Hi, the regional grid operator is about to put out a tender for a power line inspection quadcopter, and I want us in it with about 120 aircraft a year. Their crews now climb towers or hire a helicopter to look at insulators, clamps and conductors. They want a battery aircraft with a steady zoom and thermal picture, which analyses what it sees in flight and reports over the mobile network. The camera has to look straight down, 40° above the horizon and 80° to either side, and stay 90 mm clear of the grass wherever it points. With the camera still on, the aircraft must also lift their 7 kg tool packs. Those hang from four M4 screws on a 100 x 80 mm pattern, long side fore and aft.

The tender asks for 11.3 kg ready to fly with camera and battery, 1.1 hours of hover on a charge without a tool pack, IP55, and work from -10 to 40 °C. It rides in a van bay 950 x 950 mm and 700 mm high; the propellers may come off for the drive. Crews change battery and camera in the field without tools. The operator repairs its own fleet, so a motor or its electronics must come out without cutting anything open.

Aim for a works cost of 9,000 euros each, and keep all tooling inside 40,000 euros, because a tender can go to someone else next time. We machine, assemble and test in house. Around us we have the usual foundries, toolmakers, moulders, tube and sheet-metal shops, board makers, laminators, extruders, printing bureaus and stockists. Tell me plainly where we miss a number, since the operator will measure them all.

## Design

**What nineteen kilograms asks of four rotors**

The heavy case is the 7 kg tool pack with the camera still on. My mass tally is 7.0 kg empty, 4.2 kg of battery and 1.1 kg of gimbal, so 12.3 kg alone and 19.3 kg loaded. Each rotor then holds 30 N or 47 N.

The van bay comes first, because it decides whether the arms fold. Motors 526 mm from the middle stand 744 mm apart, and the pods round them make the aircraft 837 mm wide with the propellers off. That fits, so the arms are fixed. Hinges would add mass and play where I need stiffness.

A 28-inch propeller (711 mm) leaves 33 mm between the discs. I expect 90 N at 3 N m and 4,470 rpm, which is 30 N for each newton metre. Hover takes 1.0 N m, or 1.58 N m loaded, against a motor rated at 1.75. A 30-inch propeller on longer arms would also fit the bay and hover on less power. At equal thrust, though, torque grows with diameter: 1.69 N m loaded, almost the whole rating. I stay at 28.

The motor is a flat outrunner, 72 x 10 mm in the stator, with the propeller on its bell. A gear would allow a smaller motor, but it adds wear and noise. At 110 rpm per volt, 3 N m draws about 35 A, and the speed controller is good for 60 A. The two 6801 bearings see 90 N of thrust, far below their static rating of about 1 kN. Uneven lift across the disc also tilts the shaft: with the bearings' middles 9.8 mm apart, each newton metre puts 102 N on both. That moment and the bearings' life have to be worked out before release. Four rotors give 360 N, 3.0 times the weight without a tool pack and 1.9 times with one. That holds at 44.4 V and falls as the pack runs down.

**Stiff arms inside a cheap skin**

A carbon shell that carries the rotors would be the lightest answer. Each skin would take hours of hand lay-up, though, which the 9,000 euros won't bear. Injection moulds for skins this size would swallow the tooling budget. So the two skins are thermoformed polycarbonate, 1.5 mm thick, with sides that lean at least 11° so that they leave the tool. They are bonded at a narrow flange.

Polycarbonate is far too soft to hold a rotor. Four bought carbon tubes, 30 x 30 x 1.5 mm and 200 GPa, form a cross between two 2 mm aluminium gussets, bonded and riveted. At the inner rivet holes full thrust makes 90 N x 484 mm = 43.6 N m. That is about 32 MPa even if the tube took it alone, and such a tube bears several hundred. Aluminium tube of the same size would have a third of the stiffness and weigh some 80 g more per arm.

Stiffness matters more than strength here. The rotors turn at 43 Hz in hover and 54 Hz loaded, and the blades pass at 86 Hz in light hover. I place the arms' first modes between, at an estimated 60 to 82 Hz. Full thrust is 75 Hz, so a hard climb crosses them. If the first airframe shakes there, the spars need another wall or the flight controller must skip that speed. If a mode meets a hover speed or its blade passing, only another wall helps, since the weight sets that speed.

Two bulkheads of 1.5 mm sheet tie the tubes to deck, legs and shell. The tool pack screws into a tapped 4 mm plate inside the belly, exactly amidships, so that a pack centred on its screws doesn't upset the trim. At full thrust it pulls 7 kg x 18.7 m/s² = 131 N. The pull presses the plate onto the belly instead of peeling it off.

Each leg and its skid are one hollow nylon piece, rotationally moulded with a 2.5 mm wall. A bent tube would need a joint at the foot and a saddle at the shell. Hatch, nose panel, pods, masts and other covers are printed in nylon powder. At 120 a year, a mould for each would break the tooling budget.

**One pack, from the tail**

The belly belongs to the tool pack, so the battery slides in from the tail on two acetal rails. Its middle lies 32.5 mm aft of centre, where its 4.2 kg offsets most of the gimbal's pull at the nose. A spring bolt latches it. The door outside only seals, with two hooks and two thumb screws.

It holds 44.4 V x 27 Ah = 1,199 Wh. Hover takes 4 x 1.0 N m x 271 rad/s, about 1,100 W at the shafts, and an estimated 1,290 W from the pack. That gives 56 minutes. A larger pack would buy minutes with mass that I don't have.

**Heat out, rain out**

Drawing air through the electronics bay would bring the rain with it. The analysis computer therefore sits on an aluminium shelf that closes a separate duct. A fan blows through a heat sink under the shelf, from chin to belly, and the bay breathes through membranes. Each speed controller lies on a ribbed aluminium lid in the arm's floor, in the rotor's wash. Four screws bring it down with its leads.

**A steady picture**

The camera hangs under the nose, on its own beam, so it never competes with the tool pack. Pan, roll and tilt use one direct-drive joint design, because gears would put backlash into the picture. Each motor is rated at 0.1 N m and peaks at 0.2. A 0.5 kg camera 2 mm out of balance asks 0.01 N m of the tilt motor, so I spend a brass weight on balance and leave the torque for gusts.

A wave washer loads each pair of 6800 bearings with 40 N. The 0.9 kg under the pan joint pulls 27 N at 3 g, so that joint's balls stay loaded. The links are milled aluminium. A 2.6 mm harness runs through the 7 mm bores of the shafts and twists in them.

Four silicone dampers carry the gimbal, and two shoulder screws catch it if one tears. It slides aft on a dovetail into its socket, and one thumb screw locks it.

**Building and repairing it**

Lid frames, duct and lamps are bonded into the lower shell. The core of bulkheads, tray, deck and spars is built aside in a jig that levels the motor seats, then bonded in. Legs follow, then the upper skin with its masts. Computer, radios and flight controller go in through the hatch, then come controllers, motors, gimbal and battery. The propellers go on last.

For a motor, two screws drop the pod and bare the motor's four screws and its plug.

**Against the brief**

- Mass, 11.3 kg: missed, at 12.3 kg. The frame of spars, gussets and motor seats that plastic skins need weighs about 0.86 kg. Even without it we'd stand at 11.4 kg, so I see no cheap cure: would the operator accept 12.3 kg plus a parachute?
- Hover, 1.1 hours: missed, at 56 minutes by estimate, down to an empty pack. Without the gimbal it is about 65. The pack must hold at least 1,290 W x 1.1 h = 1,419 Wh in the same 4.2 kg, and more to lift the parachute. That is at least 338 Wh/kg, where the 1,199 Wh pack has 285, and it must still give 4 x 35 = 140 A at full thrust; a maker for it has to be found.
- 7 kg lift: not yet certain. The motors need 1.58 of 1.75 N m, and each kilogram of parachute adds 9.81 N / 4 rotors / 30 N per N m = 0.08 N m, so torque and motor heat are to be measured with it aboard. The plate has the four M4 threads asked for. The bonds between belly and bulkheads are to be load tested.
- Camera angles: met by the joints, with 120° down, 45° up and 90° to each side. The skid enters the picture when it looks sideways and about 30° down, and arms and blades can cross the view upward, above all to the side. The operator must say whether that serves; if not, skids and gimbal have to move.
- Ground clearance, 90 mm: about 105 mm at full roll on unloaded legs, so met only if the nylon legs sag less than 15 mm. Their sag under 19.3 kg plus the parachute at 40 °C is to be worked out, and the legs stiffened if it is more.
- Van bay: met, at 837 x 837 x 600 mm. The price is sixteen propeller screws.
- Changes without tools: met for battery and camera.
- Repair: met for motors and speed controllers. A damaged spar does mean cutting the bonded shell.
- Analysis in flight and reports: not shown. Computer and 4G/5G modem are aboard; their software has to prove itself in flight and over the mobile network.
- IP55, -10 to 40 °C and the steadiness of the picture: to be tested.
- Cost and tooling: not costed. Before we bid, quotes and our own hours must be summed against both limits. Formed skins, moulded legs and printed covers serve them.

The first airframe should be tapped for its arm modes and run up slowly. It also can't stay in control if a rotor stops, which comes with four. That need is missed: before its release the aircraft must get a parachute, tied to the spars, for 19.3 kg plus its own mass, with its own trigger and supply, that cuts the motors as it fires. The hatch takes up the back, so the parachute's seat, its lines' way through the upper skin and a throw clear of masts and blades have to be worked out. Drop tests have to show the height it needs, and nobody may stand underneath at any height, since some 20 kg still hits hard under a canopy. The model as it stands has no parachute yet, and still has the 1,199 Wh pack.

design.py (build123d, millimetres) builds the pieces and their assembly, and ends with product, the parts list, where each made piece names the folder of its shop programs. Its other words: bodies: what moves as one, the first standing still; joins: how the copies of a body hold; joints: a tree, each at 0 in the pose drawn; holds_by: the pair that keeps a setting, or hand, or load; cables: drawn only; order: each copy with the way it comes from, and how far; show: about six seconds of the product at work; carries: the load of its use; yearly: how many are made in a year; spec: the ratings, loads, sizes and flows of such a product; drives: what moves each axis; tools: tool points with their payload; balances: it walks, flies, swims or balances; tolerances: datums, sizes and fits that matter, by piece. Part 1 of 4:

FILE: design.py
"""Power line inspection quadcopter: a blended shell with four direct-drive rotors and a three-axis camera gimbal."""
from functools import cache
from math import asin, atan2, copysign, cos, degrees, hypot, pi, radians, sin, sqrt, tan

from build123d import *


GLUE, ELASTIC = 0.15, 0.18  # bond lines: epoxy, and polyurethane for long seams between unlike materials
CLEAR = {2.5: 2.9, 3: 3.4, 4: 4.5}  # clearance holes
INSERT_HOLE, CLINCH_HOLE, RIVET_D, RIVET_HOLE = {2.5: 3.5, 3: 4}, 4.2, 3.2, 3.3
GASKET_T, GASKET_SQUEEZED, BUNG_D = 1, 0.8, 7  # flat silicone seals; a hole that lets a small plug pass, and is shut by a split bung

# Layout. "Along" is measured from the middle of the aircraft along an arm.
MOTOR_ALONG = 526
PAD_Z = 447
ARM_END = 470
ARM_ANGLES = (225, 315, 135, 45)  # front left, front right, rear left, rear right
HANDS = (1, -1, -1, 1)  # 1 turns clockwise, seen from above

SKIN = 1.5
SEAM_Z, DIHEDRAL = 409, 3.8
FLANGE, RIM_BLEND = 4.5, (22, 15)  # at the front and the rear root of the arms
NOSE_Y, TAIL_Y, BODY_HALF = -250, 226, 97  # lengths fore and aft
BODY_PLAN = [(-54, NOSE_Y, 72), (54, NOSE_Y, 72), (BODY_HALF, -140, 200), (BODY_HALF, TAIL_Y, 32), (-BODY_HALF, TAIL_Y, 32), (-BODY_HALF, -140, 200)]
BODY_DRAFT = {1: 35, -1: 11}  # above and below the seam
WING_DRAFT = {1: 30, -1: 16}
WING_EDGE, ROOT_BLEND = {1: 14, -1: 6}, {1: 11, -1: 7}
BACK_EDGE, BILGE_EDGE, END_EDGE, FLANGE_ROOT = 14, 8, 4, 2.5
ARM_HALF, ARM_TAPER = 28, 0.042
WAIST_X, WAIST_R, NECK_END = 126, 70, 505
WING_TOP_Z, WING_TOP_SLOPE = 442, 0.02
WING_FLOOR_Z = 350
WING_BOTTOM = [(-20, WING_FLOOR_Z, 0), (104, WING_FLOOR_Z, 6), (117, 372, 40), (150, 386, 90), (420, 424, 0)]  # x, z, radius
CROWN_ROWS = [(-262, 420, 409), (-220, 446, 426), (-170, 462, 433), (-100, 469, 436), (0, 470, 437), (120, 466, 437), (190, 449, 430), (240, 431, 420)]  # y, crest, shoulder
CROWN_SHAPE = [(0, 1), (8, 0.93), (19, 0.71), (38, 0.43), (58, 0.26), (82, 0.11), (110, 0)]  # x, share of the crest's height
BELLY_Z, FRONT_BELLY_Z, BELLY_STEP = 294, 316, -106
BELLY_FLAT, BILGE_R = 52, 40
CHIN_TOP, CHIN_ANGLE = (0, -244, 385), 31
TAIL_FOOT, TAIL_ANGLE = (0, 152, BELLY_Z), 56

# Motor seat, and the pod and red pad that cover it, about the motor's axis with z = 0 on the seat
POD_WALL, POD_SPIGOT, POD_GAP = 1.6, 7, 0.3
POD_R, POD_RIM_Z = 45.5, -9
POD_SIDE = [(POD_R, POD_RIM_Z), (42.5, -23), (35, -40)]  # radius, z
POD_KEEL, POD_KEEL_ANGLE = (-48, 0, -37), 15
POD_SCREWS, POD_BOSS, DRAIN_X = [(-27, 0), (27, 0)], 3.6, -35
SEAL_T, SEAL_LEADS = 14, (19, -22, 3.6)  # the rib that shuts the arm; y, z and pitch of the leads through it
PHASE_PLUG, PHASE_PLUG_AT, PHASE_PITCH = (12, 18, 8), (-7, 25, -14), 3.6  # each half, and where they meet
PHASES, PHASE_D = [(-0.7, -1.3), (1.5, 0), (-0.7, 1.3)], 2.4  # 14 AWG in PTFE, as they lie in the motor's grommet
PAD_SIDE, PAD_RAMP = [(POD_R, POD_RIM_Z), (46.5, -5), (41, 0)], 42
SEAT_D, SEAT_T, SEAT_BORE, SEAT_HALF, SEAT_WALL = 46, 5, 19, 32, 2
SEAT_SPIGOT, SEAT_PIN, PIN_HOLE, SEAT_RIB_END = 28, 14, 3.1, 12  # its length in the spar, the cross pin from the spar's end, its hole, and where its ribs run out

LEG_WALL, LEG_RIDGE, LEG_EDGE, TOE_EDGE = 2.5, 1.5, 4.8, 3.5  # the creases are rounded so that the powder fills them
LEG_ROWS = [(358, 64, 110, 113), (338, 60, 106, 105), (322, 56, 104, 97), (304, 52, 106, 84), (290, 64, 110, 74), (275, 79, 117, 64),
            (238, 104, 134, 49), (200, 130, 155, 39), (140, 172, 193, 32), (108, 193.5, 213.5, 32), (88, 206, 226, 35), (60, 224.5, 244, 44)]  # z, inner x, outer x, half chord
LEG_LINE = [(0, 262), (12, 260), (26, 255), (66, 230.5), (88, 216), (108, 203.5)]  # z, x of the skid's middle
SKID_ROWS = [(0, 18, 86, 12.5), (60, 17, 75, 12.5), (120, 14, 59, 12), (180, 9, 46, 11.5), (240, 3.5, 35, 11), (272, 0.5, 29, 11), (300, 0.2, 25, 11)]  # y, bottom, top, half width
SOLE, SOLE_Y, SOLE_SIZE = 2, 282, (11, 24)
LEG_SEAT_Z, LEG_SCREWS = 326, [(-62, 6), (62, 6), (-38, -13), (38, -13)]  # on the side wall
WELL_D, WELL_FLOOR, WELL_DRAFT, WELL_LEAN = 11, 4.9, 9, 5.5  # a well at each screw joins the leg's two walls; it leans toward the mould's pull

# Masts, antennas and pucks
MAST_WALL, MAST_RIDGE = 2, 4
MAST_ROWS = [(416, 66, 112, 27), (451, 101, 147, 23), (478, 130, 174, 21), (498, 151, 196, 20), (512, 167, 212, 20), (520, 177, 227, 21), (524, 184, 226, 19)]  # z, inner x, outer x, half chord
BRANCH_ROWS = [(494, 153, 175, 9), (504, 149, 172, 10), (512, 138, 169, 13), (517, 125, 168, 17), (520, 124, 165, 16)]
STUB_X, STUB_Z, STUB_D, STUB_H = 205, 536, 28, 64
SMA = 6.35  # 1/4-36 thread
PUCK_X, PUCK_Z, PUCK_D, PUCK_WALL = 140, 531, 69, 1.6
PATCH, BOARD_T = 25, 1.6
PUCK_DOWN, PUCK_UP, PUCK_CIRCLE, PUCK_BOARD_D, PUCK_BOARD_Z = 9, 12, 40, 50, -1.6
STEM_D, STEM_BORE, JACK_D = 14, 11, 9
PUCK_WAY, PUCK_WAY_WIDTH = [(135, 517, 0), (160, 501, 0), (169, 505, 0), (146, 518, 0)], 10  # the compass's plug passes here
MAST_ROOT, MAST_LEAN = (113, 0, 440), 44
MAST_SCREWS, MAST_BORE, SADDLE_Z, MAST_TAPPED = [(-3, -15), (-3, 15), (9.5, 0)], (-2, 0, 12), -10, 11.5

# Propeller, 28 x 9.2 inch
PROP_PITCH, PROP_TURN = 234, 22.5
PROP_ROWS = [(14, 30, 6.5), (34, 31, 6), (60, 42, 5.5), (95, 57, 5), (130, 63, 4.6), (190, 58, 3.8), (250, 47, 3), (310, 32, 2.2), (345, 19, 1.6), (355.5, 9, 1.2)]  # radius, chord, thickness
PROP_Z, PROP_HUB_D, PROP_HUB_H, PROP_PILOT, PROP_CIRCLE = 26, 36, 7, 10, 20

MOTOR_CIRCLE, LEAD_R, LEAD_ANGLE, GROMMET_D = 36, 30.5, 60, 8
MOTOR_BEARING, MOTOR_BEARING_Z = (12, 21, 5), (0.2, 10)  # 6801
BASE_OUTSIDE = [(35, 0), (36, 1), (36, 2), (26, 2), (26, 5.5), (24.97, 5.5), (24.97, 15.5), (24.47, 16)]
BASE_INSIDE = [(10.8, 0), (10.5, 0.3), (10.5, 15), (9.5, 15), (9.5, 16)]
BASE_RECESS = (12.5, 23.3, 6.5)  # inner radius, outer radius, floor
DRAIN_CIRCLE, DRAIN_ANGLE = 32, 30  # two holes through base and seat let the rain out of the recess into the pod
SPACER_OUTSIDE, SPACER_INSIDE = [(10.25, 5.2), (10.45, 5.4), (10.45, 10)], [(9.2, 5.2), (9.2, 10)]
SLEEVE_OUTSIDE, SLEEVE_INSIDE = [(7, 5.2), (7.2, 5.4), (7.2, 10)], [(6.05, 5.2), (6.05, 10)]
SPACER_BAND = 0.02  # either way on each spacer's length: the two differ by no more than the bearings' end play, so the shaft screw doesn't load the balls
SHIM_T = 1  # the shaft ends inside it, so the retainer squeezes the inner rings
SHAFT_OUTSIDE = [(5.8, -0.5), (5.995, -0.3), (5.995, 15.2), (6.02, 15.6), (6.02, 24.5), (6.8, 24.5), (6.8, 26), (4.98, 26), (4.98, 30.5), (4.48, 31)]
SHAFT_THREAD, SHAFT_DRILLED = 8.5, 11
BELL_OUTSIDE = [(7.25, 15), (7.25, 17), (14.5, 17), (15, 17.5), (15, 18.5), (38.2, 18.5), (38.46, 18.8), (38.46, 20.5), (40, 20.5), (40, 21.2), (39.5, 21.7), (23, 24.5), (15, 24.5), (15, 25.7), (14.7, 26)]
BELL_INSIDE = [(6, 15), (6, 24.1), (6.4, 24.5), (6.9, 24.5), (6.9, 26)]
BELL_WINDOWS, BELL_WINDOW = 8, [(17.5, -5.1, 3), (33, -11.5, 3), (35.5, 0, 20), (33, 11.5, 3), (17.5, 5.1, 3)]
RING_OUTSIDE, RING_INSIDE = [(39.5, 3.5), (40, 4), (40, 20.5)], [(38.5, 3.5), (38.5, 20.2), (38.8, 20.5)]
RETAINER_OUTSIDE, RETAINER_INSIDE = [(7, -3.8), (7.4, -3.4), (7.4, -0.8)], [(4.48, -3.8), (2.25, -1.57), (2.25, -0.8)]
SLOTS, POLES, STATOR_D, STACK_Z, AIR_GAP = 36, 42, 72, (5.5, 15.5), 0.5
END_TURN, FULL_THRUST = 2.3, 90  # height of the coils over the stack; newtons at 4,470 rpm and 3 N m
CLAMP_D, CLAMP_T = 28, 2

# Frame inside the shell
PLATE, BEND_K = 1.5, 0.38
# The arms' first modes lie between the rotors' speed in hover (43 Hz, 54 with the full payload) and their blade passing (86 Hz)
SPAR_SIZE, SPAR_WALL, SPAR_R = 30, 1.5, 2
SPAR_START, SPAR_LENGTH, SPAR_Z, SPAR_RISE = 28, 434, 421, 1.2  # along, length, height of its middle at the start, degrees
GUSSET_T, GUSSET_ROOT, GUSSET_TIP, GUSSET_RIVETS = 2, 24, (88, 13), (14, 50)  # half width at the root; along and half width at the tip; from the spar's start
BULKHEAD_Y, BULKHEAD_TAB, TAB_Z, TAB_RIVETS = 80, 42, (409, 437), (84, 104)
BILGE_ARC, BULKHEAD_SHOULDER, LEG_TENON = 28, (102, 80, 404), (4, 19.5)  # degrees; x on the arm's floor, x and z under the spar; up the leg plate
ESC_ALONG, ESC_SIZE, ESC_HOLES = 304, (70, 24, 9), [(-28, 0), (28, 0)]
LID_SIZE, LID_SCREW, LID_PLAY, LID_LIP, LID_LEDGE = (136, 34, 3), (43, 12.5), 0.35, 1, 4
LID_GROOVES, LID_GROOVE = [(-52, 4.5, 22), (52, 4.5, 22), (0, 4.5, 76), (0, 7.7, 76), (0, 10.9, 76), (0, 14.1, 76)], (2, 1.8)  # x, y and length; width and depth
LID_WINDOWS, CLIPS = [(74, 25), (116, 15)], (165, 215)  # for the controller and for its leads; along
DECK_Z, DECK_HALF, DECK_FLANGE, DECK_END, DECK_TENON, STANDOFF = 392, 44, 9, 180, (28, 14), 12  # a tenon's x and width
PAYLOAD_HOLES, HARD_T = (40, 50), 4  # half pitches of four M4
TRAY_SPACER, TRAY_T, TRAY_HALF, TRAY_WALL, TRAY_ENDS = 3, 1, 65.5, 19, (-72, 134)
RAIL_X, RAIL_SIZE, RAIL_SCREWS, RAIL_SINK = 26, (14, 206, 4), (-55, 55, 126), 1
GUIDE_ENDS, GUIDE_HALF, GUIDE_FLARE, GUIDE_TOP = (120, 157), 33, 4.5, 326  # behind the door's sill
BATTERY_SIZE, BATTERY_Y, BATTERY_GRIP = (128, 205, 80), -70, (72, 27, 12)
SOCKET_SIZE, SOCKET_PLAY = (60, 14, 24), 1
SOCKET_Z, SOCKET_SCREWS, POLE_X, POLE_Y = 360, (-24, 24), 10, 91
STOP_AT, STOP_D, STOP_GAP, PAD_D, BATTERY_FOAM = (48, 348), 21, 1.5, 16, 6  # the pack squeezes its pads as far again as it stands off the stops
LATCH_SIZE, LATCH_Z, LATCH_SCREWS, BOLT_SIZE, BOLT_DROP, BOLT_LIFT = (28, 12, 20), 2, (-9, 9), (8, 6), 4, 5
POWER_SIZE, POWER_Y, POWER_HOLES, POWER_T = (90, 110), 139, (28, 33), 2
ESC_PLUGS_Y, ESC_PLUG_X, PLUG_PITCH = (119, 159), 39, 7.2  # on the power board
POWER_OUTLETS = {"computer": (-32, -48), "gimbal converter": (39, -38), "modem": (-39, -38), "control radio": (19, 49), "flight controller A": (5, 49), "flight controller B": (-5, 49)}
PILOT_PAD, PILOT_SIZE = (36, 3), (44, 56, 12)
RADIO_SIZE, RADIO_SCREWS, RADIO_Y = (48, 24, 10), [(-19, 0), (19, 0)], 64
RADIO_SPACER = (12, 4.3, 11)  # it stands proud of its standoff, and takes the stack's heat to the deck through thermal paste
RADIOS = {"Gimbal converter": (-1, 0), "Modem": (-1, 1), "Satellite receiver": (1, 0), "Control radio": (1, 1)}  # before or behind the spars, place in the stack
AERIAL_SIZE, AERIAL_DROP, AERIAL_AT = (16, 44, 0.3), 27, (64, 181)  # under the seam; along the nose's flank and the side wall
COMPUTER_Y, COMPUTER_SIZE, FAN_PITCH, FAN_SIZE = -126, (76, 64, 22), 40, (50, 50, 10)
SHELF_SIZE, SHELF_SCREW, SHELF_WINDOW = (72, 84), (30, 37), (62, 54)
SINK_SIZE, SINK_BASE, SINK_GAPS, SINK_GAP, SINK_PITCH = (58, 47, 16), 3, 6, 4.4, 5.9
DUCT_WALL, DUCT_FLOOR, DUCT_HALF, DUCT_LAP = 1.3, 346, (37, 42, 29), 3  # half widths under and over the fan, half length
OUTLET_AT, OUTLET_SIZE = (53, -117.5), (24, 17)
HARNESS_Z, HARNESS_SLOT = 421, (84, 18)
KEEPER_X, KEEPER_Y, KEEPER_SIZE, KEEPER_BEVEL, FILM_T = 30, 6, (8, 124, 4.6), (14, 3), 0.25

# Covers and lamps
NOSE_T, NOSE_END, NOSE_SCREWS = 2.6, -124, [(49, -42), (61, -104)]  # on the chin
NOSE_DOME = [(0, 53, 48), (5, 47, 43), (9, 34, 32), (11, 12, 12)]  # rise, half width, half length
NOSE_RIB, NOSE_RIB_AT, NOSE_RIB_ANGLE = (54, 3, 16), (20, -83), -45  # length, width, height at the lug
NOSE_DOME_Y, CHIN_OPENING = -70, [(34, -202, 7), (34, -178, 7)]
INTAKE = [(25, 333, 1), (38, 333, 12), (49, 354, 0.6), (25, 354, 1)]  # x, z, radius
CHEEK, CHEEK_Y, SLIT = [(78, 354, 0), (96, 354, 6), (105, 366, 6), (98, 378, 12), (80, 391, 0)], -154, (87.5, 367, 3.5, 16)  # x, z, width, height
EYE_Z, EYE_D = 396.5, 10
FILTER_T, BREATHER_Y, DRAIN_Y, NOSE_DRAIN_Y, HOLE_REACH = 2, 110, 94, -148, 9
CHEEK_ROOM, CHEEK_PORT, MEMBRANE_SIZE, MEMBRANE_AT = (16, 22, 20), (3.5, 6, 13), (7.5, 0.3, 19), (88.7, -145)
HATCH_PLAN, HATCH_T, HATCH_SEAL = [(42, -182, 20), (50, -140, 100), (50, 182, 16)], 2, 1.1
HATCH_HOLE, HATCH_WELL, HATCH_BOSS = 4, 8.2, 10.6  # wide enough for the scatter of two long sintered pieces
HATCH_SCREWS, HATCH_LIP = [(14, -171), (38, -73), (38, 0), (38, 73), (14, 171)], (20, 26, 455)  # width, length and height of the lip
DOOR_OPENING = [(67, 157.5, 6.5), (67, 216.5, 6.5)]
DOOR_PLAN, DOOR_T, DOOR_SCREW, DOOR_SEAL = [(62, 3, 5), (74, 13, 8), (83, 75, 40), (82, 108, 12), (66, 124, 8)], 2, (76, 88), 1.4
DOOR_FOAM, DOOR_RIM, HOOK_X, HOOK_WIDTH, DOOR_EYE = 2, 13, 46, 20, (-42, 52)
LAMP_ALONG, LAMP_DROP, LEDS, LED_PITCH, LAMP_SIZE = 345, 9.5, 5, 40, (184, 9, 1)
LENS, LENS_T = [(-127, -30, 2), (104, -19, 6), (124, -5, 1.5), (-108, -5, 2)], 2

# Gimbal, about the middle of the camera
PAN_Y, PAN_OFFSET = -160, 18  # the camera stands so far before the pan axis that it balances the roll motor
GIMBAL_AT = (0, PAN_Y - PAN_OFFSET, 176)
PAN_FACE, ROLL_FACE, TILT_FACE = 83, 60, 43  # output faces of the three joints
STOPS = {"pan": (-105, 105), "roll": (-48, 48), "tilt": (-135, 60)}
CAMERA_X, CAMERA_SIZE, CAMERA_R, CAMERA_WALL, BEZEL_Y = 5, (94, 76, 69), 8, 2, -30
CAMERA_POSTS, LENS_D, FINDER = (40, 27.5), 40, (35, 10, 7)  # half pitches; x, width, height
ZOOM_SIZE, ZOOM_LENS, ZOOM_SCREWS, THERMAL_SIZE = (42, 52, 44), 15, (-12, 12), (14, 14, 9)
COOLER_X, COOLER_SIZE, COOLER_FINS, COOLER_FIN, COOLER_PITCH = 6, (62, 48, 2), 10, (1.2, 40, 8), 6
WEIGHT_SIZE, WEIGHT_Y = (12, 50, 38), -4  # it balances the tilt motor about the roll axis, and the cooler about the tilt axis
ARM_WIDTH, ARM_BLEND, RING_T, CHANNEL, CABLE_DEPTH, HARNESS_D = 16, 6.5, 9, (4, 5), 3, 2.6  # the harness lies in a channel round the outside of each link
PAN_ARM_T, PAN_ARM_TAIL, YOKE_T = 13, 15, 9
IDLER_D, IDLER_T, IDLER_H, YOKE_END = 28, 10, 13, -46
IDLER_SCREWS, IDLER_SEAT, IDLER_TAPPED = (-4.2, 4.2), 5, 7
BEAM_T, BEAM_ENDS, BEAM_HALF, BEAM_SCREWS = 4, (-190, -108), (25, 30), [(x, -118) for x in (-24, -14, 14, 24)]
PORT_SIZE, PORT_SCREWS = (58, 58, 18), (19, 21)
DOVETAIL, DOVETAIL_LENGTH, DOVETAIL_SCREWS, LOCK_DROP, LOCK_HOLE = [(13, -7, 0), (13, -3, 0), (10, 0, 0)], 56, [(0, -18), (0, 18)], 5, 2.2  # under the beam
PLUG_SIZE, PORT_SOCKET, PORT_SOCKET_SCREWS, PORT_LEAD_D = (12, 14, 6), (16, 20, 17), [(-4.5, 33), (4.5, 33)], 10
MOUNT_T, MOUNT_HALF, WING_WIDTH, DAMPER_Y, TETHER = 2, 42, 18, 30, (27, 36)
DAMPER_AT, DAMPER_LEAN, DAMPER_H, DAMPER_D, TAB_REACH = (58.5, 1.5), 35, 13, 16, 8.5  # its foot, from the floating plate's underside

# One joint serves all three axes
# A spacer parts the outer rings only, so the wave washer's force runs through the balls of both bearings
# The motor's room lies behind a long narrow gap; the sealed bearings shut it off from the driver, the shaft's bore and the camera
JOINT_D, JOINT_FACE, JOINT_WALL, JOINT_DISC, COVER_Z = 45, 15, 2, 5, -15.5
JOINT_BEARING, JOINT_BEARING_Z, IDLER_BEARING = (10, 19, 5), (-3.5, 6), (8, 16, 5)  # 6800 and 688
JOINT_CIRCLE, JOINT_PILOT, HUB_SCREW, HUB_PILOT, JOINT_LEAD, JOINT_LEAD_D = 38, 23, (10, 4.5), 12, (0, 13.8), 2.5
HOUSING_OUTSIDE = [(11.2, -4), (11.48, -3.7), (11.48, 0), (22.2, 0), (22.5, 0.3), (22.5, 17)]
HOUSING_INSIDE = [(9.8, -4), (9.5, -3.7), (9.5, 11), (8.5, 11), (8.5, 17)]
HOUSING_ROOM, HOUSING_BOSS, HOUSING_WEB, HOUSING_RIM, LUG_CUTTER = 20.8, (10.97, 11.6), 4, 14.6, 8
JOINT_STATOR = (22, 34, (5.5, 10.5), 12, 1)  # bore, diameter, ends of the stack, slots, height of the coils over it
JOINT_SPACER_OUTSIDE, JOINT_SPACER_INSIDE = [(9.25, 1.5), (9.45, 1.7), (9.45, 6)], [(8.4, 1.5), (8.4, 6)]
HUB_OUTSIDE = [(4.7, -7.3), (4.995, -7), (4.995, 11), (6.3, 11), (6.3, 12), (18.7, 12), (18.97, 12.3), (18.97, 13), (20.5, 13), (20.5, 15), (5.98, 15), (5.98, 15.7), (5.7, 16)]
HUB_INSIDE, HUB_GROOVE, CLIP_SIZE = [(3.5, -7.3), (3.5, 14.5), (5, 16)], (9, -5.75, -4.6), (18.5, 1.1)  # groove for a DIN 6799 clip, behind the wave washer
CLIP_FACE, CLIP_SHIM_T = HUB_GROOVE[1] + CLIP_SIZE[1], 0.5  # a DIN 988 shim bridges the clip's mouth and seats every crest of the wave washer
STUB_OUTSIDE, STUB_CIRCLE = [(13.7, 0), (14, 0.3), (14, 2.5), (5.2, 2.5), (5.2, 4), (3.99, 4), (3.99, 9.5), (3.5, 10)], 19
BUSH_OUTSIDE, BUSH_INSIDE = [(9.5, 3.5), (9.85, 3.85), (9.85, 10)], [(8.3, 3.5), (8, 3.8), (8, 9), (7, 9), (7, 10)]
IDLER_ROOMS = [(20, 6), (13.6, 8)]  # diameter, depth
DRIVER_Z, DRIVER_D, DRIVER_ROOM, LOOP_Z, COVER_SCREW_Z = -7.8, 30, 31, -12.3, (-10.4, COVER_Z)  # the driver's face; the harness behind it; screw heads in the pan cover and the others


# ---------------------------------------------------------------- drawing aids

UP = (Align.CENTER, Align.CENTER, Align.MIN)
DOWN = (Align.CENTER, Align.CENTER, Align.MAX)


def slope(angle):
    return tan(radians(angle))


def outline(corners, inset=0.0):
    """A closed wire through corners (x, y, radius), listed counter-clockwise, moved inward by inset."""
    points, arcs = [Vector(x, y) for x, y, _ in corners], []
    for k, point in enumerate(points):
        come, go = (point - points[k - 1]).normalized(), (points[(k + 1) % len(points)] - point).normalized()
        turn = atan2(come.cross(go).Z, come.dot(go))
        point += Vector(-come.Y - go.Y, come.X + go.X) * (inset / (1 + come.dot(go)))
        reach = max(corners[k][2] - inset * copysign(1, turn), 1) * tan(abs(turn) / 2) if corners[k][2] else 0
        arcs.append((point - come * reach, come, point + go * reach))
    edges = []
    for (start, way, end), following in zip(arcs, arcs[1:] + arcs[:1]):
        if (end - start).length > 1e-6:
            edges.append(Edge.make_tangent_arc(start, way, end))
        edges.append(Edge.make_line(end, following[0]))
    return Wire(edges)


def both_sides(half):
    """The corners of a symmetric outline from those of its right half, listed from bottom to top."""
    return [*half, *[(-x, y, r) for x, y, r in reversed(half)]]


def eased(rows, value):
    """The row at value, on curves that pass through the given rows and never overshoot them."""
    rows = sorted(rows)
    rates = [[(v - u) / (b[0] - a[0]) for u, v in zip(a, b)] for a, b in zip(rows, rows[1:])]
    slopes = [rates[0], *([2 * p * q / (p + q) if p * q > 0 else 0 for p, q in zip(a, b)] for a, b in zip(rates, rates[1:])), rates[-1]]
    k = min(max(sum(row[0] <= value for row in rows) - 1, 0), len(rows) - 2)
    step = rows[k + 1][0] - rows[k][0]
    t = min(max((value - rows[k][0]) / step, 0), 1)
    return [(1 + 2 * t) * (1 - t) ** 2 * a + t * (1 - t) ** 2 * step * p + t * t * (3 - 2 * t) * b + t * t * (t - 1) * step * q
            for a, b, p, q in zip(rows[k], rows[k + 1], slopes[k], slopes[k + 1])]


def spaced(first, last, count):
    return [first + (last - first) * k / (count - 1) for k in range(count)]


def lofted(place, stations, fullness, wall=0.0):
    """A smooth body through oval sections, less a wall. place(u, v, station) puts the unit oval in space; fullness 2 is an ellipse, 4 nearly square."""
    def point(turn, station):
        size = (abs(cos(turn)) ** fullness + abs(sin(turn)) ** fullness) ** (-1 / fullness)
        return Vector(place(size * cos(turn), size * sin(turn), station))

    def section(station):
        middle, points = Vector(place(0, 0, station)), []
        for turn in spaced(0, 2 * pi, 25)[:-1]:
            here = point(turn, station)
            around = point(turn + 0.1, station) - point(turn - 0.1, station)
            normal = around.cross(point(turn, station + 1) - point(turn, station - 1)).normalized()
            inward = (middle - here).cross(around).cross(around).normalized() * -1
            points.append(here + inward * (wall / abs(normal.dot(inward))))
        return Wire([Edge.make_spline(points, periodic=True, parameters=list(range(25)))])
    return Solid.make_loft([section(station) for station in stations])


def column(rows, low, high, count, fullness, wall=0.0, ridge=0.0):
    """A smooth body through level sections (z, inner x, outer x, half chord), with a ridge along its front and rear edges."""
    def place(u, v, z):
        _, inner, outer, half = eased(rows, z)
        return (inner + outer) / 2 + u * (outer - inner) / 2, v * (half + ridge * (1 - abs(u)) ** 2), z
    return lofted(place, spaced(low, high, count), fullness, wall)


def above(plane, low=0.0, high=1500.0):
    """All that lies between two heights over a plane."""
    return Solid.make_box(3000, 3000, high - low, Plane(plane.from_local_coords((-1500, -1500, low)), plane.x_dir, plane.z_dir))


def rod(plane, diameter, low, high):
    return Solid.make_cylinder(diameter / 2, high - low, plane.offset(low))


def one(shape):
    """The solid that a boolean leaves."""
    solids = shape.solids()
    return solids[0] if len(solids) == 1 else max(solids, key=lambda solid: solid.volume)


def ring_of(radius, count, start=0.0):
    return [(radius * cos(radians(start + 360 * k / count)), radius * sin(radians(start + 360 * k / count))) for k in range(count)]


def corners_of(half_x, half_y, x=0.0, y=0.0):
    return [(x + sx * half_x, y + sy * half_y) for sy in (-1, 1) for sx in (-1, 1)]


def oblong(width, length, radius, x=0.0, y=0.0):
    """The corners of a rounded rectangle."""
    return [(x + sx * width / 2, y + sy * length / 2, radius) for sx, sy in ((-1, -1), (1, -1), (1, 1), (-1, 1))]


def revolved(outside, inside=None):
    """A turned body from its outer and inner profile, (radius, z) from bottom to top."""
    inside = inside or [(0, outside[0][1]), (0, outside[-1][1])]
    return Solid.revolve(Face(Wire.make_polygon([(r, 0, z) for r, z in [*outside, *inside[::-1]]])), 360, Axis.Z)


def prism(corners, plane, low, high, inset=0.0):
    return Solid.extrude(plane.offset(low) * Face(outline(corners, inset)), plane.z_dir * (high - low))


def countersunk(size, depth, sunk=0.0):
    """The hole for an ISO 10642 screw, whose head lies flush with z = 0 or sunk under it."""
    head, shank = 1.12 * size + sunk, CLEAR[size] / 2
    return revolved([(shank, -depth), (shank, shank - head), (head, 0), (head, 3)])


def rounded_way(corners, radius):
    """The places and directions at which the straights and bends of a way meet, and in the middle of each sharp bend."""
    corners = [Vector(c) for c in corners]
    ways = [(b - a).normalized() for a, b in zip(corners, corners[1:])]
    marks = [(corners[0], ways[0])]
    for corner, come, go in zip(corners[1:], ways, ways[1:]):
        reach = radius * tan(radians(come.get_angle(go)) / 2)
        middle = [(corner + (go - come).normalized() * (hypot(reach, radius) - radius), (come + go).normalized())] if come.get_angle(go) > 60 else []
        marks += [(corner - come * reach, come), *middle, (corner + go * reach, go)]
    return [*marks, (corners[-1], ways[-1])]


def unrolled(profile, thickness):
    """For a sheet whose underside follows profile (x, z) from x = 0: its bends (place in the flat, angle, allowance), and its flat length."""
    points = [Vector(x, z) for x, z in profile]
    runs = [b - a for a, b in zip(points, points[1:])]
    bends, flat = [], runs[0].length
    for come, go in zip(runs, runs[1:]):
        angle = degrees(atan2(come.cross(go).Z, come.dot(go)))
        setback, allowance = thickness * (2 if angle > 0 else 1) * slope(abs(angle) / 2), radians(abs(angle)) * thickness * (1 + BEND_K)
        bends.append((flat - setback + allowance / 2, angle, allowance))
        flat += go.length - 2 * setback + allowance
    return bends, flat


def folded(blank, thickness, profile):
    """A blank bent along y to the profile, on both sides of x = 0, with an inner radius of one thickness."""
    bends, parts = unrolled(profile, thickness)[0], []
    sheet = Solid.extrude(blank, (0, 0, thickness))
    for side in (1, -1):
        place, start, across = Location(), 0, Plane((0, 0, 0), z_dir=(side, 0, 0))
        for middle, angle, allowance in bends:
            edge = middle - allowance / 2
            flats = (sheet & above(across, start, edge)).solids()
            pivot = Axis((side * edge, 0, 2 * thickness if angle > 0 else -thickness), (0, -side, 0) if angle > 0 else (0, side, 0))
            ends = [f for flat in flats for f in flat.faces() if abs(side * f.center().X - edge) < 1e-4]
            cuts = [(share, (sheet & above(across, edge + share * allowance)).faces().sort_by(Axis(across.origin, across.z_dir))[0]) for share in spaced(0, 1, 5)]
            if len(ends) == 1 and abs(cuts[0][1].area - cuts[-1][1].area) > 0.1:  # the blank's edge runs aslant through the bend
                bend = [Solid.make_loft([(Pos(-side * share * allowance, 0, 0) * cut).rotate(pivot, share * abs(angle)).outer_wire() for share, cut in cuts])]
            else:
                bend = [Solid.revolve(f, abs(angle), pivot) for f in ends]
            parts += [solid.moved(place) for solid in (*flats, *bend)]
            place, start = place * Pos(pivot.position) * Rot(0, -side * angle, 0) * Pos(-pivot.position) * Pos(-side * allowance, 0, 0), edge + allowance
        parts += [solid.moved(place) for solid in (sheet & above(across, start)).solids()]
    return one(parts[0].fuse(*parts[1:]))


def mirrored(plane, sx, sy, turn_over=False):
    """The place of a plane's image on another side of the aircraft. A true image is left-handed, so its y is reversed, or its z if the piece is turned over."""
    image = lambda v: Vector(sx * v.X, sy * v.Y, v.Z)
    return Location(Plane(image(plane.origin), image(plane.x_dir), image(plane.z_dir) * (sx * sy if turn_over else 1)))


# ---------------------------------------------------------------- the outer form

SEAM = Plane((0, 0, SEAM_Z), x_dir=(1, 0, slope(DIHEDRAL)), z_dir=(-slope(DIHEDRAL), 0, 1))  # of the right half
WING_TOP = Plane((0, 0, WING_TOP_Z), x_dir=(1, 0, WING_TOP_SLOPE), z_dir=(-WING_TOP_SLOPE, 0, 1))
CHIN = Plane(CHIN_TOP, x_dir=(1, 0, 0), z_dir=(0, -slope(CHIN_ANGLE), -1))  # z points out of the shell, y forward
TAIL = Plane(TAIL_FOOT, x_dir=(-1, 0, 0), z_dir=(0, slope(TAIL_ANGLE), -1))  # z points out of the shell, y up
MOTORS = [Rot(0, 0, angle) * Pos(MOTOR_ALONG, 0, PAD_Z) for angle in ARM_ANGLES]
SPAR = Pos(SPAR_START, 0, SPAR_Z) * Rot(0, -SPAR_RISE, 0)  # x runs outward along its middle
SPARS = [Rot(0, 0, angle) * SPAR for angle in ARM_ANGLES]
SIDES = (Rot(0, 0, 180), Rot(0, 0, 0))  # left, right


def arm_edge(along, edge):
    """A point on the seam of the rear right arm, in the seam's plane: edge 1 faces the side bay, -1 the tail."""
    across = edge * (ARM_HALF + (ARM_END - along) * ARM_TAPER)
    return (along + across) / sqrt(2), (along - across) / sqrt(2)


def wing_plan():
    """Both arms of the right side and the waist between them."""
    (x0, y0), (x1, y1), root = arm_edge(0, 1), arm_edge(NECK_END, 1), arm_edge(60, -1)
    rear = [(WAIST_X, y0 + (y1 - y0) * (WAIST_X - x0) / (x1 - x0), WAIST_R), (x1, y1, 0), (*arm_edge(NECK_END, -1), 0), (*root, 0)]
    return [*[(x, -y, r) for x, y, r in reversed(rear)], *rear]


def flank(plan, side, depth, draft, wall=0.0, past=0.0):
    """The drafted body that rises (side 1) or hangs (side -1) from a plan on the seam."""
    return Solid.make_loft([Pos(0, 0, side * h) * (SEAM * outline(plan, wall / cos(radians(draft)) + h * slope(draft))) for h in (-past, depth)], ruled=True)


@cache
def wing(side, wall=0.0):
    """The arms of the right side, above or below the seam. With a wall: the room in them, which runs past the seam."""
    body = flank(wing_plan(), side, 33 if side > 0 else 68, WING_DRAFT[side], wall, past=wall > 0)
    if side > 0:
        body = one(body - above(WING_TOP, -wall))
    else:
        profile = Plane.XZ.offset(-450) * Face(outline([*WING_BOTTOM, (420, 480, 0), (-20, 480, 0)], wall))
        body = one(body & Solid.extrude(profile, (0, -900, 0)))
    lids = [f for f in body.faces() if f.geom_type != GeomType.BSPLINE and side * f.normal_at().Z > 0.55]
    walls = [f for f in body.faces() if f not in lids and f.center().X > 70 and f.center().X + abs(f.center().Y) < 660 and side * f.normal_at().Z > 0]
    return body.fillet(WING_EDGE[side] - max(wall, 0), [e for f in lids for e in f.edges() if any(e in w.edges() for w in walls)])


@cache
def crown(drop=0.0):
    """All that lies under the ridged back of the body."""
    sections = []
    for y in spaced(CROWN_ROWS[0][0], CROWN_ROWS[-1][0], 14):
        _, crest, shoulder = eased(CROWN_ROWS, y)
        right = [Vector(x, y, shoulder + (crest - shoulder) * share - drop) for x, share in CROWN_SHAPE]
        points = [*[Vector(-p.X, y, p.Z) for p in right[:0:-1]], *right]
        base = [points[-1], Vector(points[-1].X, y, 380), Vector(points[0].X, y, 380), points[0]]
        sections.append(Wire([Edge.make_spline(points, parameters=[p.X for p in points]), *Wire.make_polygon(base, close=False).edges()]))
    return Solid.make_loft(sections)


def belly(wall):
    """All that lies over the belly: a flat with round bilges."""
    corner = BELLY_FLAT + BILGE_R * slope(30)
    return prism(both_sides([(corner, BELLY_Z, BILGE_R), (corner + 160 / slope(60), BELLY_Z + 160, 0)]), Plane.XZ, -300, 300, wall)


def side_view(wall):
    """All that lies between the chin, which steps down to the belly behind the gimbal, and the tail."""
    chin = lambda z: (CHIN_TOP[1] + (CHIN_TOP[2] - z) / slope(CHIN_ANGLE), z)
    tail = lambda z: (TAIL_FOOT[1] + (z - BELLY_Z) / slope(TAIL_ANGLE), z)
    low, high = BELLY_Z - 10, SEAM_Z + 30
    return prism([(*chin(high), 0), (*chin(FRONT_BELLY_Z), 7), (BELLY_STEP, FRONT_BELLY_Z, 3), (BELLY_STEP + FRONT_BELLY_Z - low, low, 0), (*tail(low), 0), (*tail(high), 0)], Plane.YZ, -200, 200, wall)


def blended(shape, radius, first, second):
    """The shape with the edges rounded in which the faces of two bodies meet."""
    shells = first.shell(), second.shell()
    return shape.fillet(radius, [edge for edge in shape.edges() if (edge @ 0.5).X > 0 and abs(SEAM.to_local_coords(edge @ 0.5).Z) > 1 and all(shell.distance_to(edge @ 0.5) < 1e-3 for shell in shells)])


@cache
def fuselage(side, wall=0.0):
    """The body above or below the seam, to just past the middle."""
    body = one(flank(BODY_PLAN, side, 66 if side > 0 else 126, BODY_DRAFT[side], wall, past=wall > 0) & above(Plane.YZ, -1))
    for limit, radius in [(crown(1.06 * wall), BACK_EDGE)] if side > 0 else [(belly(wall), BILGE_EDGE), (side_view(wall), END_EDGE)]:
        body = blended(one(body & limit), radius - wall, body, limit)
    return body


@cache
def hull(side, wall=0.0):
    """Body and arms blended into one, right half."""
    body, arms = fuselage(side, wall), wing(side, wall)
    return blended(one(one(body + arms) & above(Plane.YZ)), ROOT_BLEND[side] + wall, body, arms)


def rim_plan(end):
    """The whole seam, seen from above, with arms that reach to end."""
    (x0, y0), (x1, y1), (nose_x, _, _), (_, cheek_y, _) = arm_edge(0, -1), arm_edge(end, -1), *BODY_PLAN[1:3]
    rise, spread = (y1 - y0) / (x1 - x0), (BODY_HALF - nose_x) / (cheek_y - NOSE_Y)
    edge = lambda x: y0 + rise * (x - x0)
    front = (nose_x - spread * (NOSE_Y + edge(0))) / (1 + spread * rise)
    rear = [wing_plan()[4], (*arm_edge(end, 1), 0), (x1, y1, 0)]
    return both_sides([BODY_PLAN[1], (front, -edge(front), RIM_BLEND[0]), *[(x, -y, r) for x, y, r in reversed(rear)], *rear, (BODY_HALF, edge(BODY_HALF), RIM_BLEND[1]), BODY_PLAN[3]])


@cache
def flange(side):
    """The bonding flange of the right half."""
    prism = Solid.extrude(Pos(0, 0, SEAM_Z - 20) * Face(outline(rim_plan(NECK_END), -FLANGE)), (0, 0, 70))
    return one(one(prism & above(SEAM, min(0, side * SKIN), max(0, side * SKIN))) & above(Plane.YZ))


def across_arm(along, sy=1):
    """A plane across a right arm; its z points outward."""
    return Plane((0, 0, 0), x_dir=(0, 0, 1), z_dir=(1, sy, 0)).offset(along)


@cache
def skin(side):
    """A whole skin as formed and trimmed, without its openings."""
    outside = blended(one(hull(side) + flange(side)), FLANGE_ROOT, hull(side), flange(side))
    right = one(outside - hull(side, SKIN) - above(across_arm(ARM_END)) - above(across_arm(ARM_END, -1)))
    return one(right + right.mirror(Plane.YZ))


def skid(wall=0.0):
    """The arched skid; its sections lean with the leg."""
    rows, toe = [*[(-y, *rest) for y, *rest in SKID_ROWS[:0:-1]], *SKID_ROWS], SKID_ROWS[-1][0] - wall

    def place(u, v, y):
        _, low, high, half = eased(rows, y)
        z = (low + high) / 2 + v * (high - low) / 2
        return eased(LEG_LINE, z)[1] + u * half, y, z
    body = lofted(place, spaced(-toe, toe, 21), 2.6, wall)
    return body.fillet(TOE_EDGE - wall, [edge for face in body.faces().filter_by(GeomType.PLANE) for edge in face.edges()])


@cache
def leg_body(wall=0.0):
    """The right leg with its skid, seated on the shell. With a wall: the room in it."""
    foot, head = (LEG_SEAT.from_local_coords((0, (z - LEG_SEAT_Z) / LEG_SEAT.y_dir.Z, GLUE)) for z in (200, WING_FLOOR_Z - GLUE))
    beside = prism([(foot.X, foot.Z, 0), (foot.X, 0, 0), (300, 0, 0), (300, head.Z, 0), (head.X, head.Z, ROOT_BLEND[-1] + GLUE)], Plane.XZ, -200, 200, wall)
    stem = one(column(LEG_ROWS, LEG_ROWS[-1][0] + wall, LEG_ROWS[0][0], 28, 2.8, wall, LEG_RIDGE - wall / 5) & beside)
    seat = [edge for edge in stem.faces().sort_by(SortBy.AREA)[-1].edges() if edge.bounding_box().min.Z > foot.Z]
    mouth = WELL_D / 2 + wall / cos(radians(WELL_DRAFT))
    well = one(Rot(-WELL_LEAN, 0, 0) * revolved([(mouth + z * slope(WELL_DRAFT), z) for z in (-5, 35)]) & above(Plane.XY, -wall))
    stem = one(stem.fillet(LEG_EDGE - wall, seat) - [LEG_SEAT.location * Pos(x, y, GLUE + WELL_FLOOR) * well for x, y in LEG_SCREWS])
    return one(stem + one(skid(wall) & above(Plane.XY, SOLE + wall)))


def blade(hand):
    """One propeller blade along x: cambered sections, twisted to an even pitch."""
    def place(u, v, radius):
        _, chord, thickness = eased(PROP_ROWS, radius)
        pitch = atan2(PROP_PITCH, 2 * pi * max(radius, 100)) * min(max(radius - 22, 0) / 70, 1)
        ahead, up = u * chord / 2, v * thickness / 2 * (1 + 0.35 * u) + 0.035 * chord * min(radius / 100, 1) * (1 - u * u)
        return radius, -hand * (ahead * cos(pitch) - up * sin(pitch)), PROP_HUB_H / 2 + ahead * sin(pitch) + up * cos(pitch) - radius / 150
    return lofted(place, spaced(PROP_ROWS[0][0], PROP_ROWS[-1][0], 20), 2)


# ---------------------------------------------------------------- shell, covers and lamps

QUARTERS = ((-1, -1), (1, -1), (-1, 1), (1, 1))  # signs of x and y, in the order of the arms
MAST = Plane(MAST_ROOT, x_dir=(sin(radians(MAST_LEAN)), 0, -cos(radians(MAST_LEAN))), z_dir=(1, 0, slope(MAST_LEAN)))
FLIP = Rot(180, 0, 0)
INSIDE = -SKIN - GLUE


def flank_plane(start, end, draft):
    """The outer face of the lower shell under a straight stretch of the right seam; x runs from start to end, z points out."""
    along = (Vector(*end) - Vector(*start)).normalized()
    a, b = SEAM.from_local_coords(start), SEAM.from_local_coords(end)
    under = SEAM.from_local_coords(Vector(*start) + Vector(-along.Y, along.X) * slope(draft)) - Vector(0, 0, 1)
    return Plane(a, x_dir=b - a, z_dir=(under - a).cross(b - a))


LAMP = flank_plane(arm_edge(LAMP_ALONG, 1), arm_edge(ARM_END, 1), WING_DRAFT[-1])
SIDE_WALL = flank_plane((BODY_HALF, 0), (BODY_HALF, 1), BODY_DRAFT[-1])
NOSE_WALL = flank_plane(BODY_PLAN[1][:2], BODY_PLAN[2][:2], BODY_DRAFT[-1])
LEG_SEAT = SIDE_WALL.shift_origin(SIDE_WALL.from_local_coords((0, (LEG_SEAT_Z - SIDE_WALL.origin.Z) / SIDE_WALL.y_dir.Z)))
FLOOR_RISE = (WING_BOTTOM[-1][1] - WING_BOTTOM[-2][1]) / (WING_BOTTOM[-1][0] - WING_BOTTOM[-2][0])
LID_X = ESC_ALONG / sqrt(2)
LID = Plane((LID_X, LID_X, WING_BOTTOM[-2][1] + FLOOR_RISE * (LID_X - WING_BOTTOM[-2][0])), (1, 1, FLOOR_RISE), (-FLOOR_RISE, 0, 1)).offset(SKIN + GLUE)
LIDS = [mirrored(LID, *signs) for signs in QUARTERS]  # on the arms' floors; x points outward, z into the arm
LED_X = [LED_PITCH * (k - (LEDS - 1) / 2) for k in range(LEDS)]
OUTLETS = [oblong(*OUTLET_SIZE, 6.5, sx * OUTLET_AT[0], OUTLET_AT[1]) for sx in (-1, 1)]


def upper_holes():
    """What the jig drills in the upper skin: (plane whose z points out, diameter)."""
    right = [(MAST.location * Pos(x, y), d) for x, y, d in (MAST_BORE, *((x, y, CLEAR[3]) for x, y in MAST_SCREWS))]
    return [(Plane(side * place), d) for side in SIDES for place, d in right]


def lower_holes():
    """What the jig drills in the lower shell."""
    under = lambda x, y, z: Pos(x, y, z) * FLIP
    cheek = Plane((SLIT[0], -133, SLIT[1]), z_dir=(0, -1, 0))
    holes = [(mirrored(LAMP.shift_origin(LAMP.from_local_coords((x, -LAMP_DROP))), *signs), 6.5) for signs in QUARTERS for x in LED_X]
    holes += [(side * LEG_SEAT.location * Pos(x, y), CLEAR[4]) for side in SIDES for x, y in LEG_SCREWS]
    holes += [(under(x, y, BELLY_Z), CLEAR[4]) for x, y in corners_of(*PAYLOAD_HOLES)]
    holes += [(under(x, y, FRONT_BELLY_Z), CLEAR[4]) for x, y in BEAM_SCREWS]
    holes += [(CHIN.location * Pos(sx * x, y), CLEAR[3]) for sx in (-1, 1) for x, y in NOSE_SCREWS]
    holes += [(TAIL.location * Pos(sx * DOOR_SCREW[0], DOOR_SCREW[1]), CLEAR[4]) for sx in (-1, 1)]
    holes += [(Pos(sx * 3.5, 0, dz) * mirrored(cheek, sx, 1), 6) for sx in (-1, 1) for dz in (-4, 4)]
    holes += [(Location(Plane((0, NOSE_Y + 2, EYE_Z), z_dir=(0, -1, 0))), EYE_D), (under(0, BEAM_SCREWS[0][1], FRONT_BELLY_Z), PORT_LEAD_D)]
    holes += [(under(0, y, BELLY_Z), 6.5) for y in (BREATHER_Y, DRAIN_Y)]
    return [(Plane(place), d) for place, d in holes]


def make_upper_skin():
    with BuildPart() as part:
        add(skin(1))
        add(prism(both_sides(HATCH_PLAN), Plane.XY, 430, 480), mode=Mode.SUBTRACT)
        add([rod(plane, d, -HOLE_REACH, HOLE_REACH) for plane, d in upper_holes()], mode=Mode.SUBTRACT)
    return part.part


def lid_openings():
    """The openings under the speed controllers, seen from above."""
    with BuildSketch(mode=Mode.PRIVATE) as slot:
        SlotOverall(*(size + 2 * (LID_PLAY + LID_LIP + 0.15) for size in LID_SIZE[:2]))
    return [Pos(lid.position.X, lid.position.Y) * Rot(0, 0, angle) * slot.face() for lid, angle in zip(LIDS, ARM_ANGLES)]


def make_lower_shell():
    with BuildPart() as part:
        add(skin(-1))
        add([prism(plan, Plane.XY, BELLY_Z, SEAM_Z - 10) for plan in (both_sides(CHIN_OPENING), both_sides(DOOR_OPENING), *OUTLETS)], mode=Mode.SUBTRACT)
        add([Solid.extrude(opening, (0, 0, SEAM_Z + 5)) for opening in lid_openings()], mode=Mode.SUBTRACT)
        add([rod(plane, d, -HOLE_REACH, HOLE_REACH) for plane, d in lower_holes()], mode=Mode.SUBTRACT)
    return part.part


def back_layer(top, bottom, outer, inner=None):
    """A layer between two depths under the back, inside the hatch's outline moved in by outer, and outside it moved in by inner."""
    block = prism(both_sides(HATCH_PLAN), Plane.XY, 420, 480, outer)
    if inner is not None:
        block = one(block - prism(both_sides(HATCH_PLAN), Plane.XY, 410, 490, inner))
    return one(one(block & crown(top)) - crown(bottom))


def hatch_screws():
    """The seats of the hatch's screw heads."""
    def height(x, y):
        _, crest, shoulder = eased(CROWN_ROWS, y)
        return round(shoulder + (crest - shoulder) * eased(CROWN_SHAPE, x)[1]) - 3
    return [(sx * x, y, height(x, y)) for x, y in HATCH_SCREWS for sx in (-1, 1)]


def make_hatch():
    """It uncovers computer, radios, flight controller and power board. A finger lifts it by the lip at its rear end."""
    (width, length, top), end = HATCH_LIP, HATCH_PLAN[-1][1]
    lip = [(end + 6 - length, top - 9, 0), (end - 2, top - 9, 0), (end - 2, top - 1, 1), (end + 6, top - 1, 0), (end + 6, top + 1, 1), (end + 6 - length, top + 1, 3)]
    with BuildPart() as part:
        add(back_layer(0, HATCH_T, 0.6))
        add(one(prism(lip, Plane.YZ, -width / 2, width / 2) - crown(1)))
        for seat in hatch_screws():
            add(one(rod(Plane(seat), HATCH_BOSS, -3, 9) & crown(1)))
        with Locations(hatch_screws()):
            Cylinder(HATCH_WELL / 2, 10, align=UP, mode=Mode.SUBTRACT)
            Cylinder(HATCH_HOLE / 2, 10, mode=Mode.SUBTRACT)
    return part.part

def make_hatch_frame():
    ledge = HATCH_T + HATCH_SEAL
    with BuildPart() as part:
        add(back_layer(1.06 * SKIN + ELASTIC, ledge + 1.6, -7, 6))
        for x, y, z in hatch_screws():  # a boss, and a rib from it to under the skin
            seat = Plane((x, y, z), x_dir=(0, y, 0) if abs(y) == HATCH_SCREWS[-1][1] else (x, 0, 0))
            add(one(one(rod(seat, 14, -9.4, 9) + prism(oblong(15, 12, 0, 7.5), seat, -7.5, 9)) & crown(ledge + 0.6)))
        add(back_layer(-2, ledge, 0), mode=Mode.SUBTRACT)
        with Locations([(x, y, z - 3) for x, y, z in hatch_screws()]):
            Cylinder(HATCH_BOSS / 2 + 0.5, 12, align=UP, mode=Mode.SUBTRACT)
            Cylinder(INSERT_HOLE[3] / 2, 5.2, align=DOWN, mode=Mode.SUBTRACT)
    return part.part


def make_hatch_seal():
    with BuildPart() as part:
        add(back_layer(HATCH_T - 0.5, HATCH_T + HATCH_SEAL, 1, 5))
    return part.part


def nose_dome(wall=0.0):
    """The swell of the nose panel, in the chin's plane."""
    return Solid.make_loft([Pos(0, NOSE_DOME_Y, NOSE_T - 0.6 + rise - wall) * Wire([Edge.make_ellipse(a - wall, b - wall)]) for rise, a, b in NOSE_DOME])


def make_nose_panel():
    """In the chin's plane: two intakes, a drain, and a boss and two ribbed lugs over the gimbal's beam. It comes off forward."""
    length, width, height = NOSE_RIB
    here = CHIN.location.inverse()
    lugs = [(x, y, FRONT_BELLY_Z) for x, y in corners_of(*PORT_SCREWS, 0, PAN_Y)[:2]]
    with BuildPart() as part:
        add(here * one(one(flank(BODY_PLAN, -1, 126, BODY_DRAFT[-1]) & above(Plane.YZ)) & above(CHIN, 0, NOSE_T)))
        mirror(about=Plane.YZ)
        split(bisect_by=Plane.XZ.offset(-NOSE_END), keep=Keep.BOTTOM)
        add(nose_dome())
        add(here * Solid.make_cone(9, 12, 15, Plane((0, PAN_Y, FRONT_BELLY_Z + 0.5))))
        for sx in (-1, 1):
            upright = Plane(Pos(sx * NOSE_RIB_AT[0], NOSE_RIB_AT[1]) * Rot(0, 0, 90 + sx * (NOSE_RIB_ANGLE - 90)) * Plane.XZ.location)
            add(prism([(0, 1, 0), (length, 1, 0), (0, height, 0)], upright, -width / 2, width / 2))
        add(nose_dome(NOSE_T), mode=Mode.SUBTRACT)
        add([here * Solid.make_cone(6.5, 4, 24, Plane(lug)) for lug in lugs])
        split(bisect_by=Plane.XY, keep=Keep.TOP)
        add([here * rod(Plane(lug), INSERT_HOLE[3], -1, 8) for lug in lugs], mode=Mode.SUBTRACT)
        add(here * rod(Plane((0, NOSE_DRAIN_Y, FRONT_BELLY_Z)), 4, 0, 14), mode=Mode.SUBTRACT)
        intake = prism(INTAKE, Plane.XZ, 140, 240)
        add([here * intake, here * intake.mirror(Plane.YZ)], mode=Mode.SUBTRACT)
        add([Pos(sx * x, y, NOSE_T) * countersunk(3, 4) for sx in (-1, 1) for x, y in NOSE_SCREWS], mode=Mode.SUBTRACT)
    return part.part


def make_intake_filter():
    """A coarse foam mat that keeps insects out of the air duct; the nose panel pinches its rim."""
    with BuildPart() as part:
        with BuildSketch():
            with Locations((0, NOSE_DOME_Y)):
                Ellipse(NOSE_DOME[0][1] - 4.5, NOSE_DOME[0][2] - 4)
        extrude(amount=FILTER_T)
    return part.part


NUT_STRIP_PITCH = (Vector(*NOSE_SCREWS[1]) - Vector(*NOSE_SCREWS[0])).length
NUT_STRIP_HOLES = [(-NUT_STRIP_PITCH / 2, 0), (NUT_STRIP_PITCH / 2, 0)]


def make_nut_strip():
    """Bonded inside the chin for two of the panel's screws."""
    with BuildPart() as part:
        with BuildSketch():
            SlotCenterToCenter(NUT_STRIP_PITCH, 9)
            with Locations(NUT_STRIP_HOLES):
                Circle(1.5, mode=Mode.SUBTRACT)
        extrude(amount=HARD_T)
    return part.part


def make_cheek_vent(side):
    """A scoop with a slit, in the corner between nose and arm; the dry bay breathes through a membrane behind it."""
    x, z, width, height = SLIT
    with BuildPart() as part:
        add(prism(CHEEK, Plane.XZ, 126, -CHEEK_Y))
        with Locations((x + 3, CHEEK_Y - 26, z)):
            Sphere(29, mode=Mode.SUBTRACT)
        with BuildSketch(Plane.XZ.offset(1.5 - MEMBRANE_AT[1])):
            with Locations((x, z)):
                SlotOverall(height, width, rotation=90)
        extrude(amount=20, mode=Mode.SUBTRACT)
        with Locations((*MEMBRANE_AT, z)):
            Box(*CHEEK_PORT, mode=Mode.SUBTRACT)
        with Locations((x - 1.5, MEMBRANE_AT[1] + CHEEK_ROOM[1] / 2, z)):
            Box(*CHEEK_ROOM, mode=Mode.SUBTRACT)
        add(hull(-1, -GLUE), mode=Mode.SUBTRACT)
        if side < 0:
            mirror(about=Plane.YZ, mode=Mode.REPLACE)
    return part.part


def make_battery_door():
    """In the tail's plane. Two hooks draw its lower edge onto the seal behind the sill, and two captive screws hold its top."""
    bulge = lambda wall: Solid.make_loft([Pos(0, 0, z - wall) * outline(both_sides([(66, 20, 20), (66, 113, 20)]), inset + wall) for z, inset in ((DOOR_T - 0.4, 0), (DOOR_T + 12, 15))], ruled=True)
    behind = -DOOR_SEAL - SKIN
    hook = [(8, behind - 3.6, 0), (17.5, behind - 3.6, 2), (20, 0, 0), (12.6, 0, 0), (12.6, behind, 0), (10, behind, 0), (8, behind - 0.9, 0)]
    with BuildPart() as part:
        add(prism(both_sides(DOOR_PLAN), Plane.XY, 0, DOOR_RIM))
        add(prism(both_sides(DOOR_PLAN), Plane.XY, DOOR_T, DOOR_RIM, 2.5), mode=Mode.SUBTRACT)
        add(bulge(0))
        add(bulge(DOOR_T), mode=Mode.SUBTRACT)
        add([prism(hook, Plane.YZ, x - HOOK_WIDTH / 2, x + HOOK_WIDTH / 2) for x in (-HOOK_X, HOOK_X)])
        with Locations([(sx * DOOR_SCREW[0], DOOR_SCREW[1], -DOOR_SEAL) for sx in (-1, 1)]):
            Cylinder(5, DOOR_SEAL + DOOR_RIM, align=UP)
            Cylinder(CLEAR[4] / 2, DOOR_SEAL + DOOR_RIM, align=UP, mode=Mode.SUBTRACT)
            Cylinder(3.4, 10, align=UP, mode=Mode.SUBTRACT)  # the screw's retaining washer rides in here
        with Locations((*DOOR_EYE, 8)):
            Box(3, 9, 9.5)
            Cylinder(1.5, 3, rotation=(0, 90, 0), mode=Mode.SUBTRACT)
    return part.part


def make_door_seal():
    with BuildPart() as part:
        with BuildSketch():
            add(Face(outline(both_sides(DOOR_PLAN), 0.5)))
            add(Face(outline(both_sides([(67.5, 10.5, 12), (67.5, 116, 8)]))), mode=Mode.SUBTRACT)
            with Locations([(sx * DOOR_SCREW[0], DOOR_SCREW[1]) for sx in (-1, 1)]):
                Circle(5.2, mode=Mode.SUBTRACT)
            with Locations([(sx * (DOOR_SCREW[0] + 5), DOOR_SCREW[1]) for sx in (-1, 1)]):
                Rectangle(14, 180, mode=Mode.SUBTRACT)
        extrude(amount=DOOR_FOAM)
    return part.part


def make_door_nut():
    with BuildPart() as part:
        with BuildSketch():
            RectangleRounded(11, 24, 3)
            Circle(2, mode=Mode.SUBTRACT)
        extrude(amount=HARD_T)
    return part.part


def make_lamp_lens():
    with BuildPart() as part:
        with BuildSketch():
            add(Face(outline(LENS)))
        extrude(amount=LENS_T / 2, both=True)
    return part.part


def make_lamp_board():
    with BuildPart() as part:
        with BuildSketch():
            RectangleRounded(*LAMP_SIZE[:2], 1)
        extrude(amount=LAMP_SIZE[2])
    return part.part


# ---------------------------------------------------------------- pods, legs and masts

def neck(side, wall, start, end):
    """A length of the rear right arm, seen from its motor."""
    length = one(wing(side, wall) & above(across_arm(start), 0, end - start))
    if 0 < wall < SKIN + POD_WALL:  # a spigot ends on the seam, a room runs past it
        length = one(length & above(SEAM, *sorted((0, side * 99))))
    return MOTORS[3].inverse() * length


def bowl(wall=0.0):
    with BuildPart() as part:
        with BuildSketch(Plane.XZ):
            with BuildLine():
                side = ThreePointArc([(r - wall, z + (z == POD_RIM_Z) * (wall != 0)) for r, z in POD_SIDE])
                Polyline(side @ 1, (0, (side @ 1).Y), (0, (side @ 0).Y), side @ 0)
            make_face()
        revolve(axis=Axis.Z)
    return part.part


def under_rim():
    """What the pod takes of the neck above the seam: the flange, and a ramp up to its rim."""
    start = ARM_END + POD_GAP
    ledge = MOTORS[3].inverse() * one(above(SEAM, -1, SKIN) & above(across_arm(start), 0, 99))
    return one(one(one(above(Plane.XY, -40, POD_RIM_Z) - above(RAMP)) + ledge) & Solid.make_cylinder(90, 60, Plane.XY.offset(-50)))


def flanged_neck(side):
    """The arm carried on to the pod."""
    start = ARM_END + POD_GAP
    return one(neck(side, 0, start, NECK_END - 3) + MOTORS[3].inverse() * one(flange(side) & above(across_arm(start), 0, 28)))


KEEL = Plane(POD_KEEL, x_dir=(1, 0, slope(POD_KEEL_ANGLE)), z_dir=(-slope(POD_KEEL_ANGLE), 0, 1))
RAMP = Plane((0.5 - POD_R, 0, POD_RIM_Z), z_dir=(-slope(PAD_RAMP), 0, 1))  # on it the seam climbs from the arm to the pod's rim
MOTOR_SCREWS, MOTOR_DRAINS, LEAD_AT = ring_of(MOTOR_CIRCLE / 2, 4), ring_of(DRAIN_CIRCLE / 2, 2, DRAIN_ANGLE), ring_of(LEAD_R, 1, LEAD_ANGLE)[0]
SPAR_END = Pos(-MOTOR_ALONG, 0, -PAD_Z) * SPAR * Pos(SPAR_LENGTH, 0)  # seen from the motor
SPIGOT_SIZE = SPAR_SIZE - 2 * (SPAR_WALL + GLUE)
SEAL_HOLES = [(SEAL_LEADS[0], SEAL_LEADS[1] + SEAL_LEADS[2] * n) for n in (-1, 0, 1)]
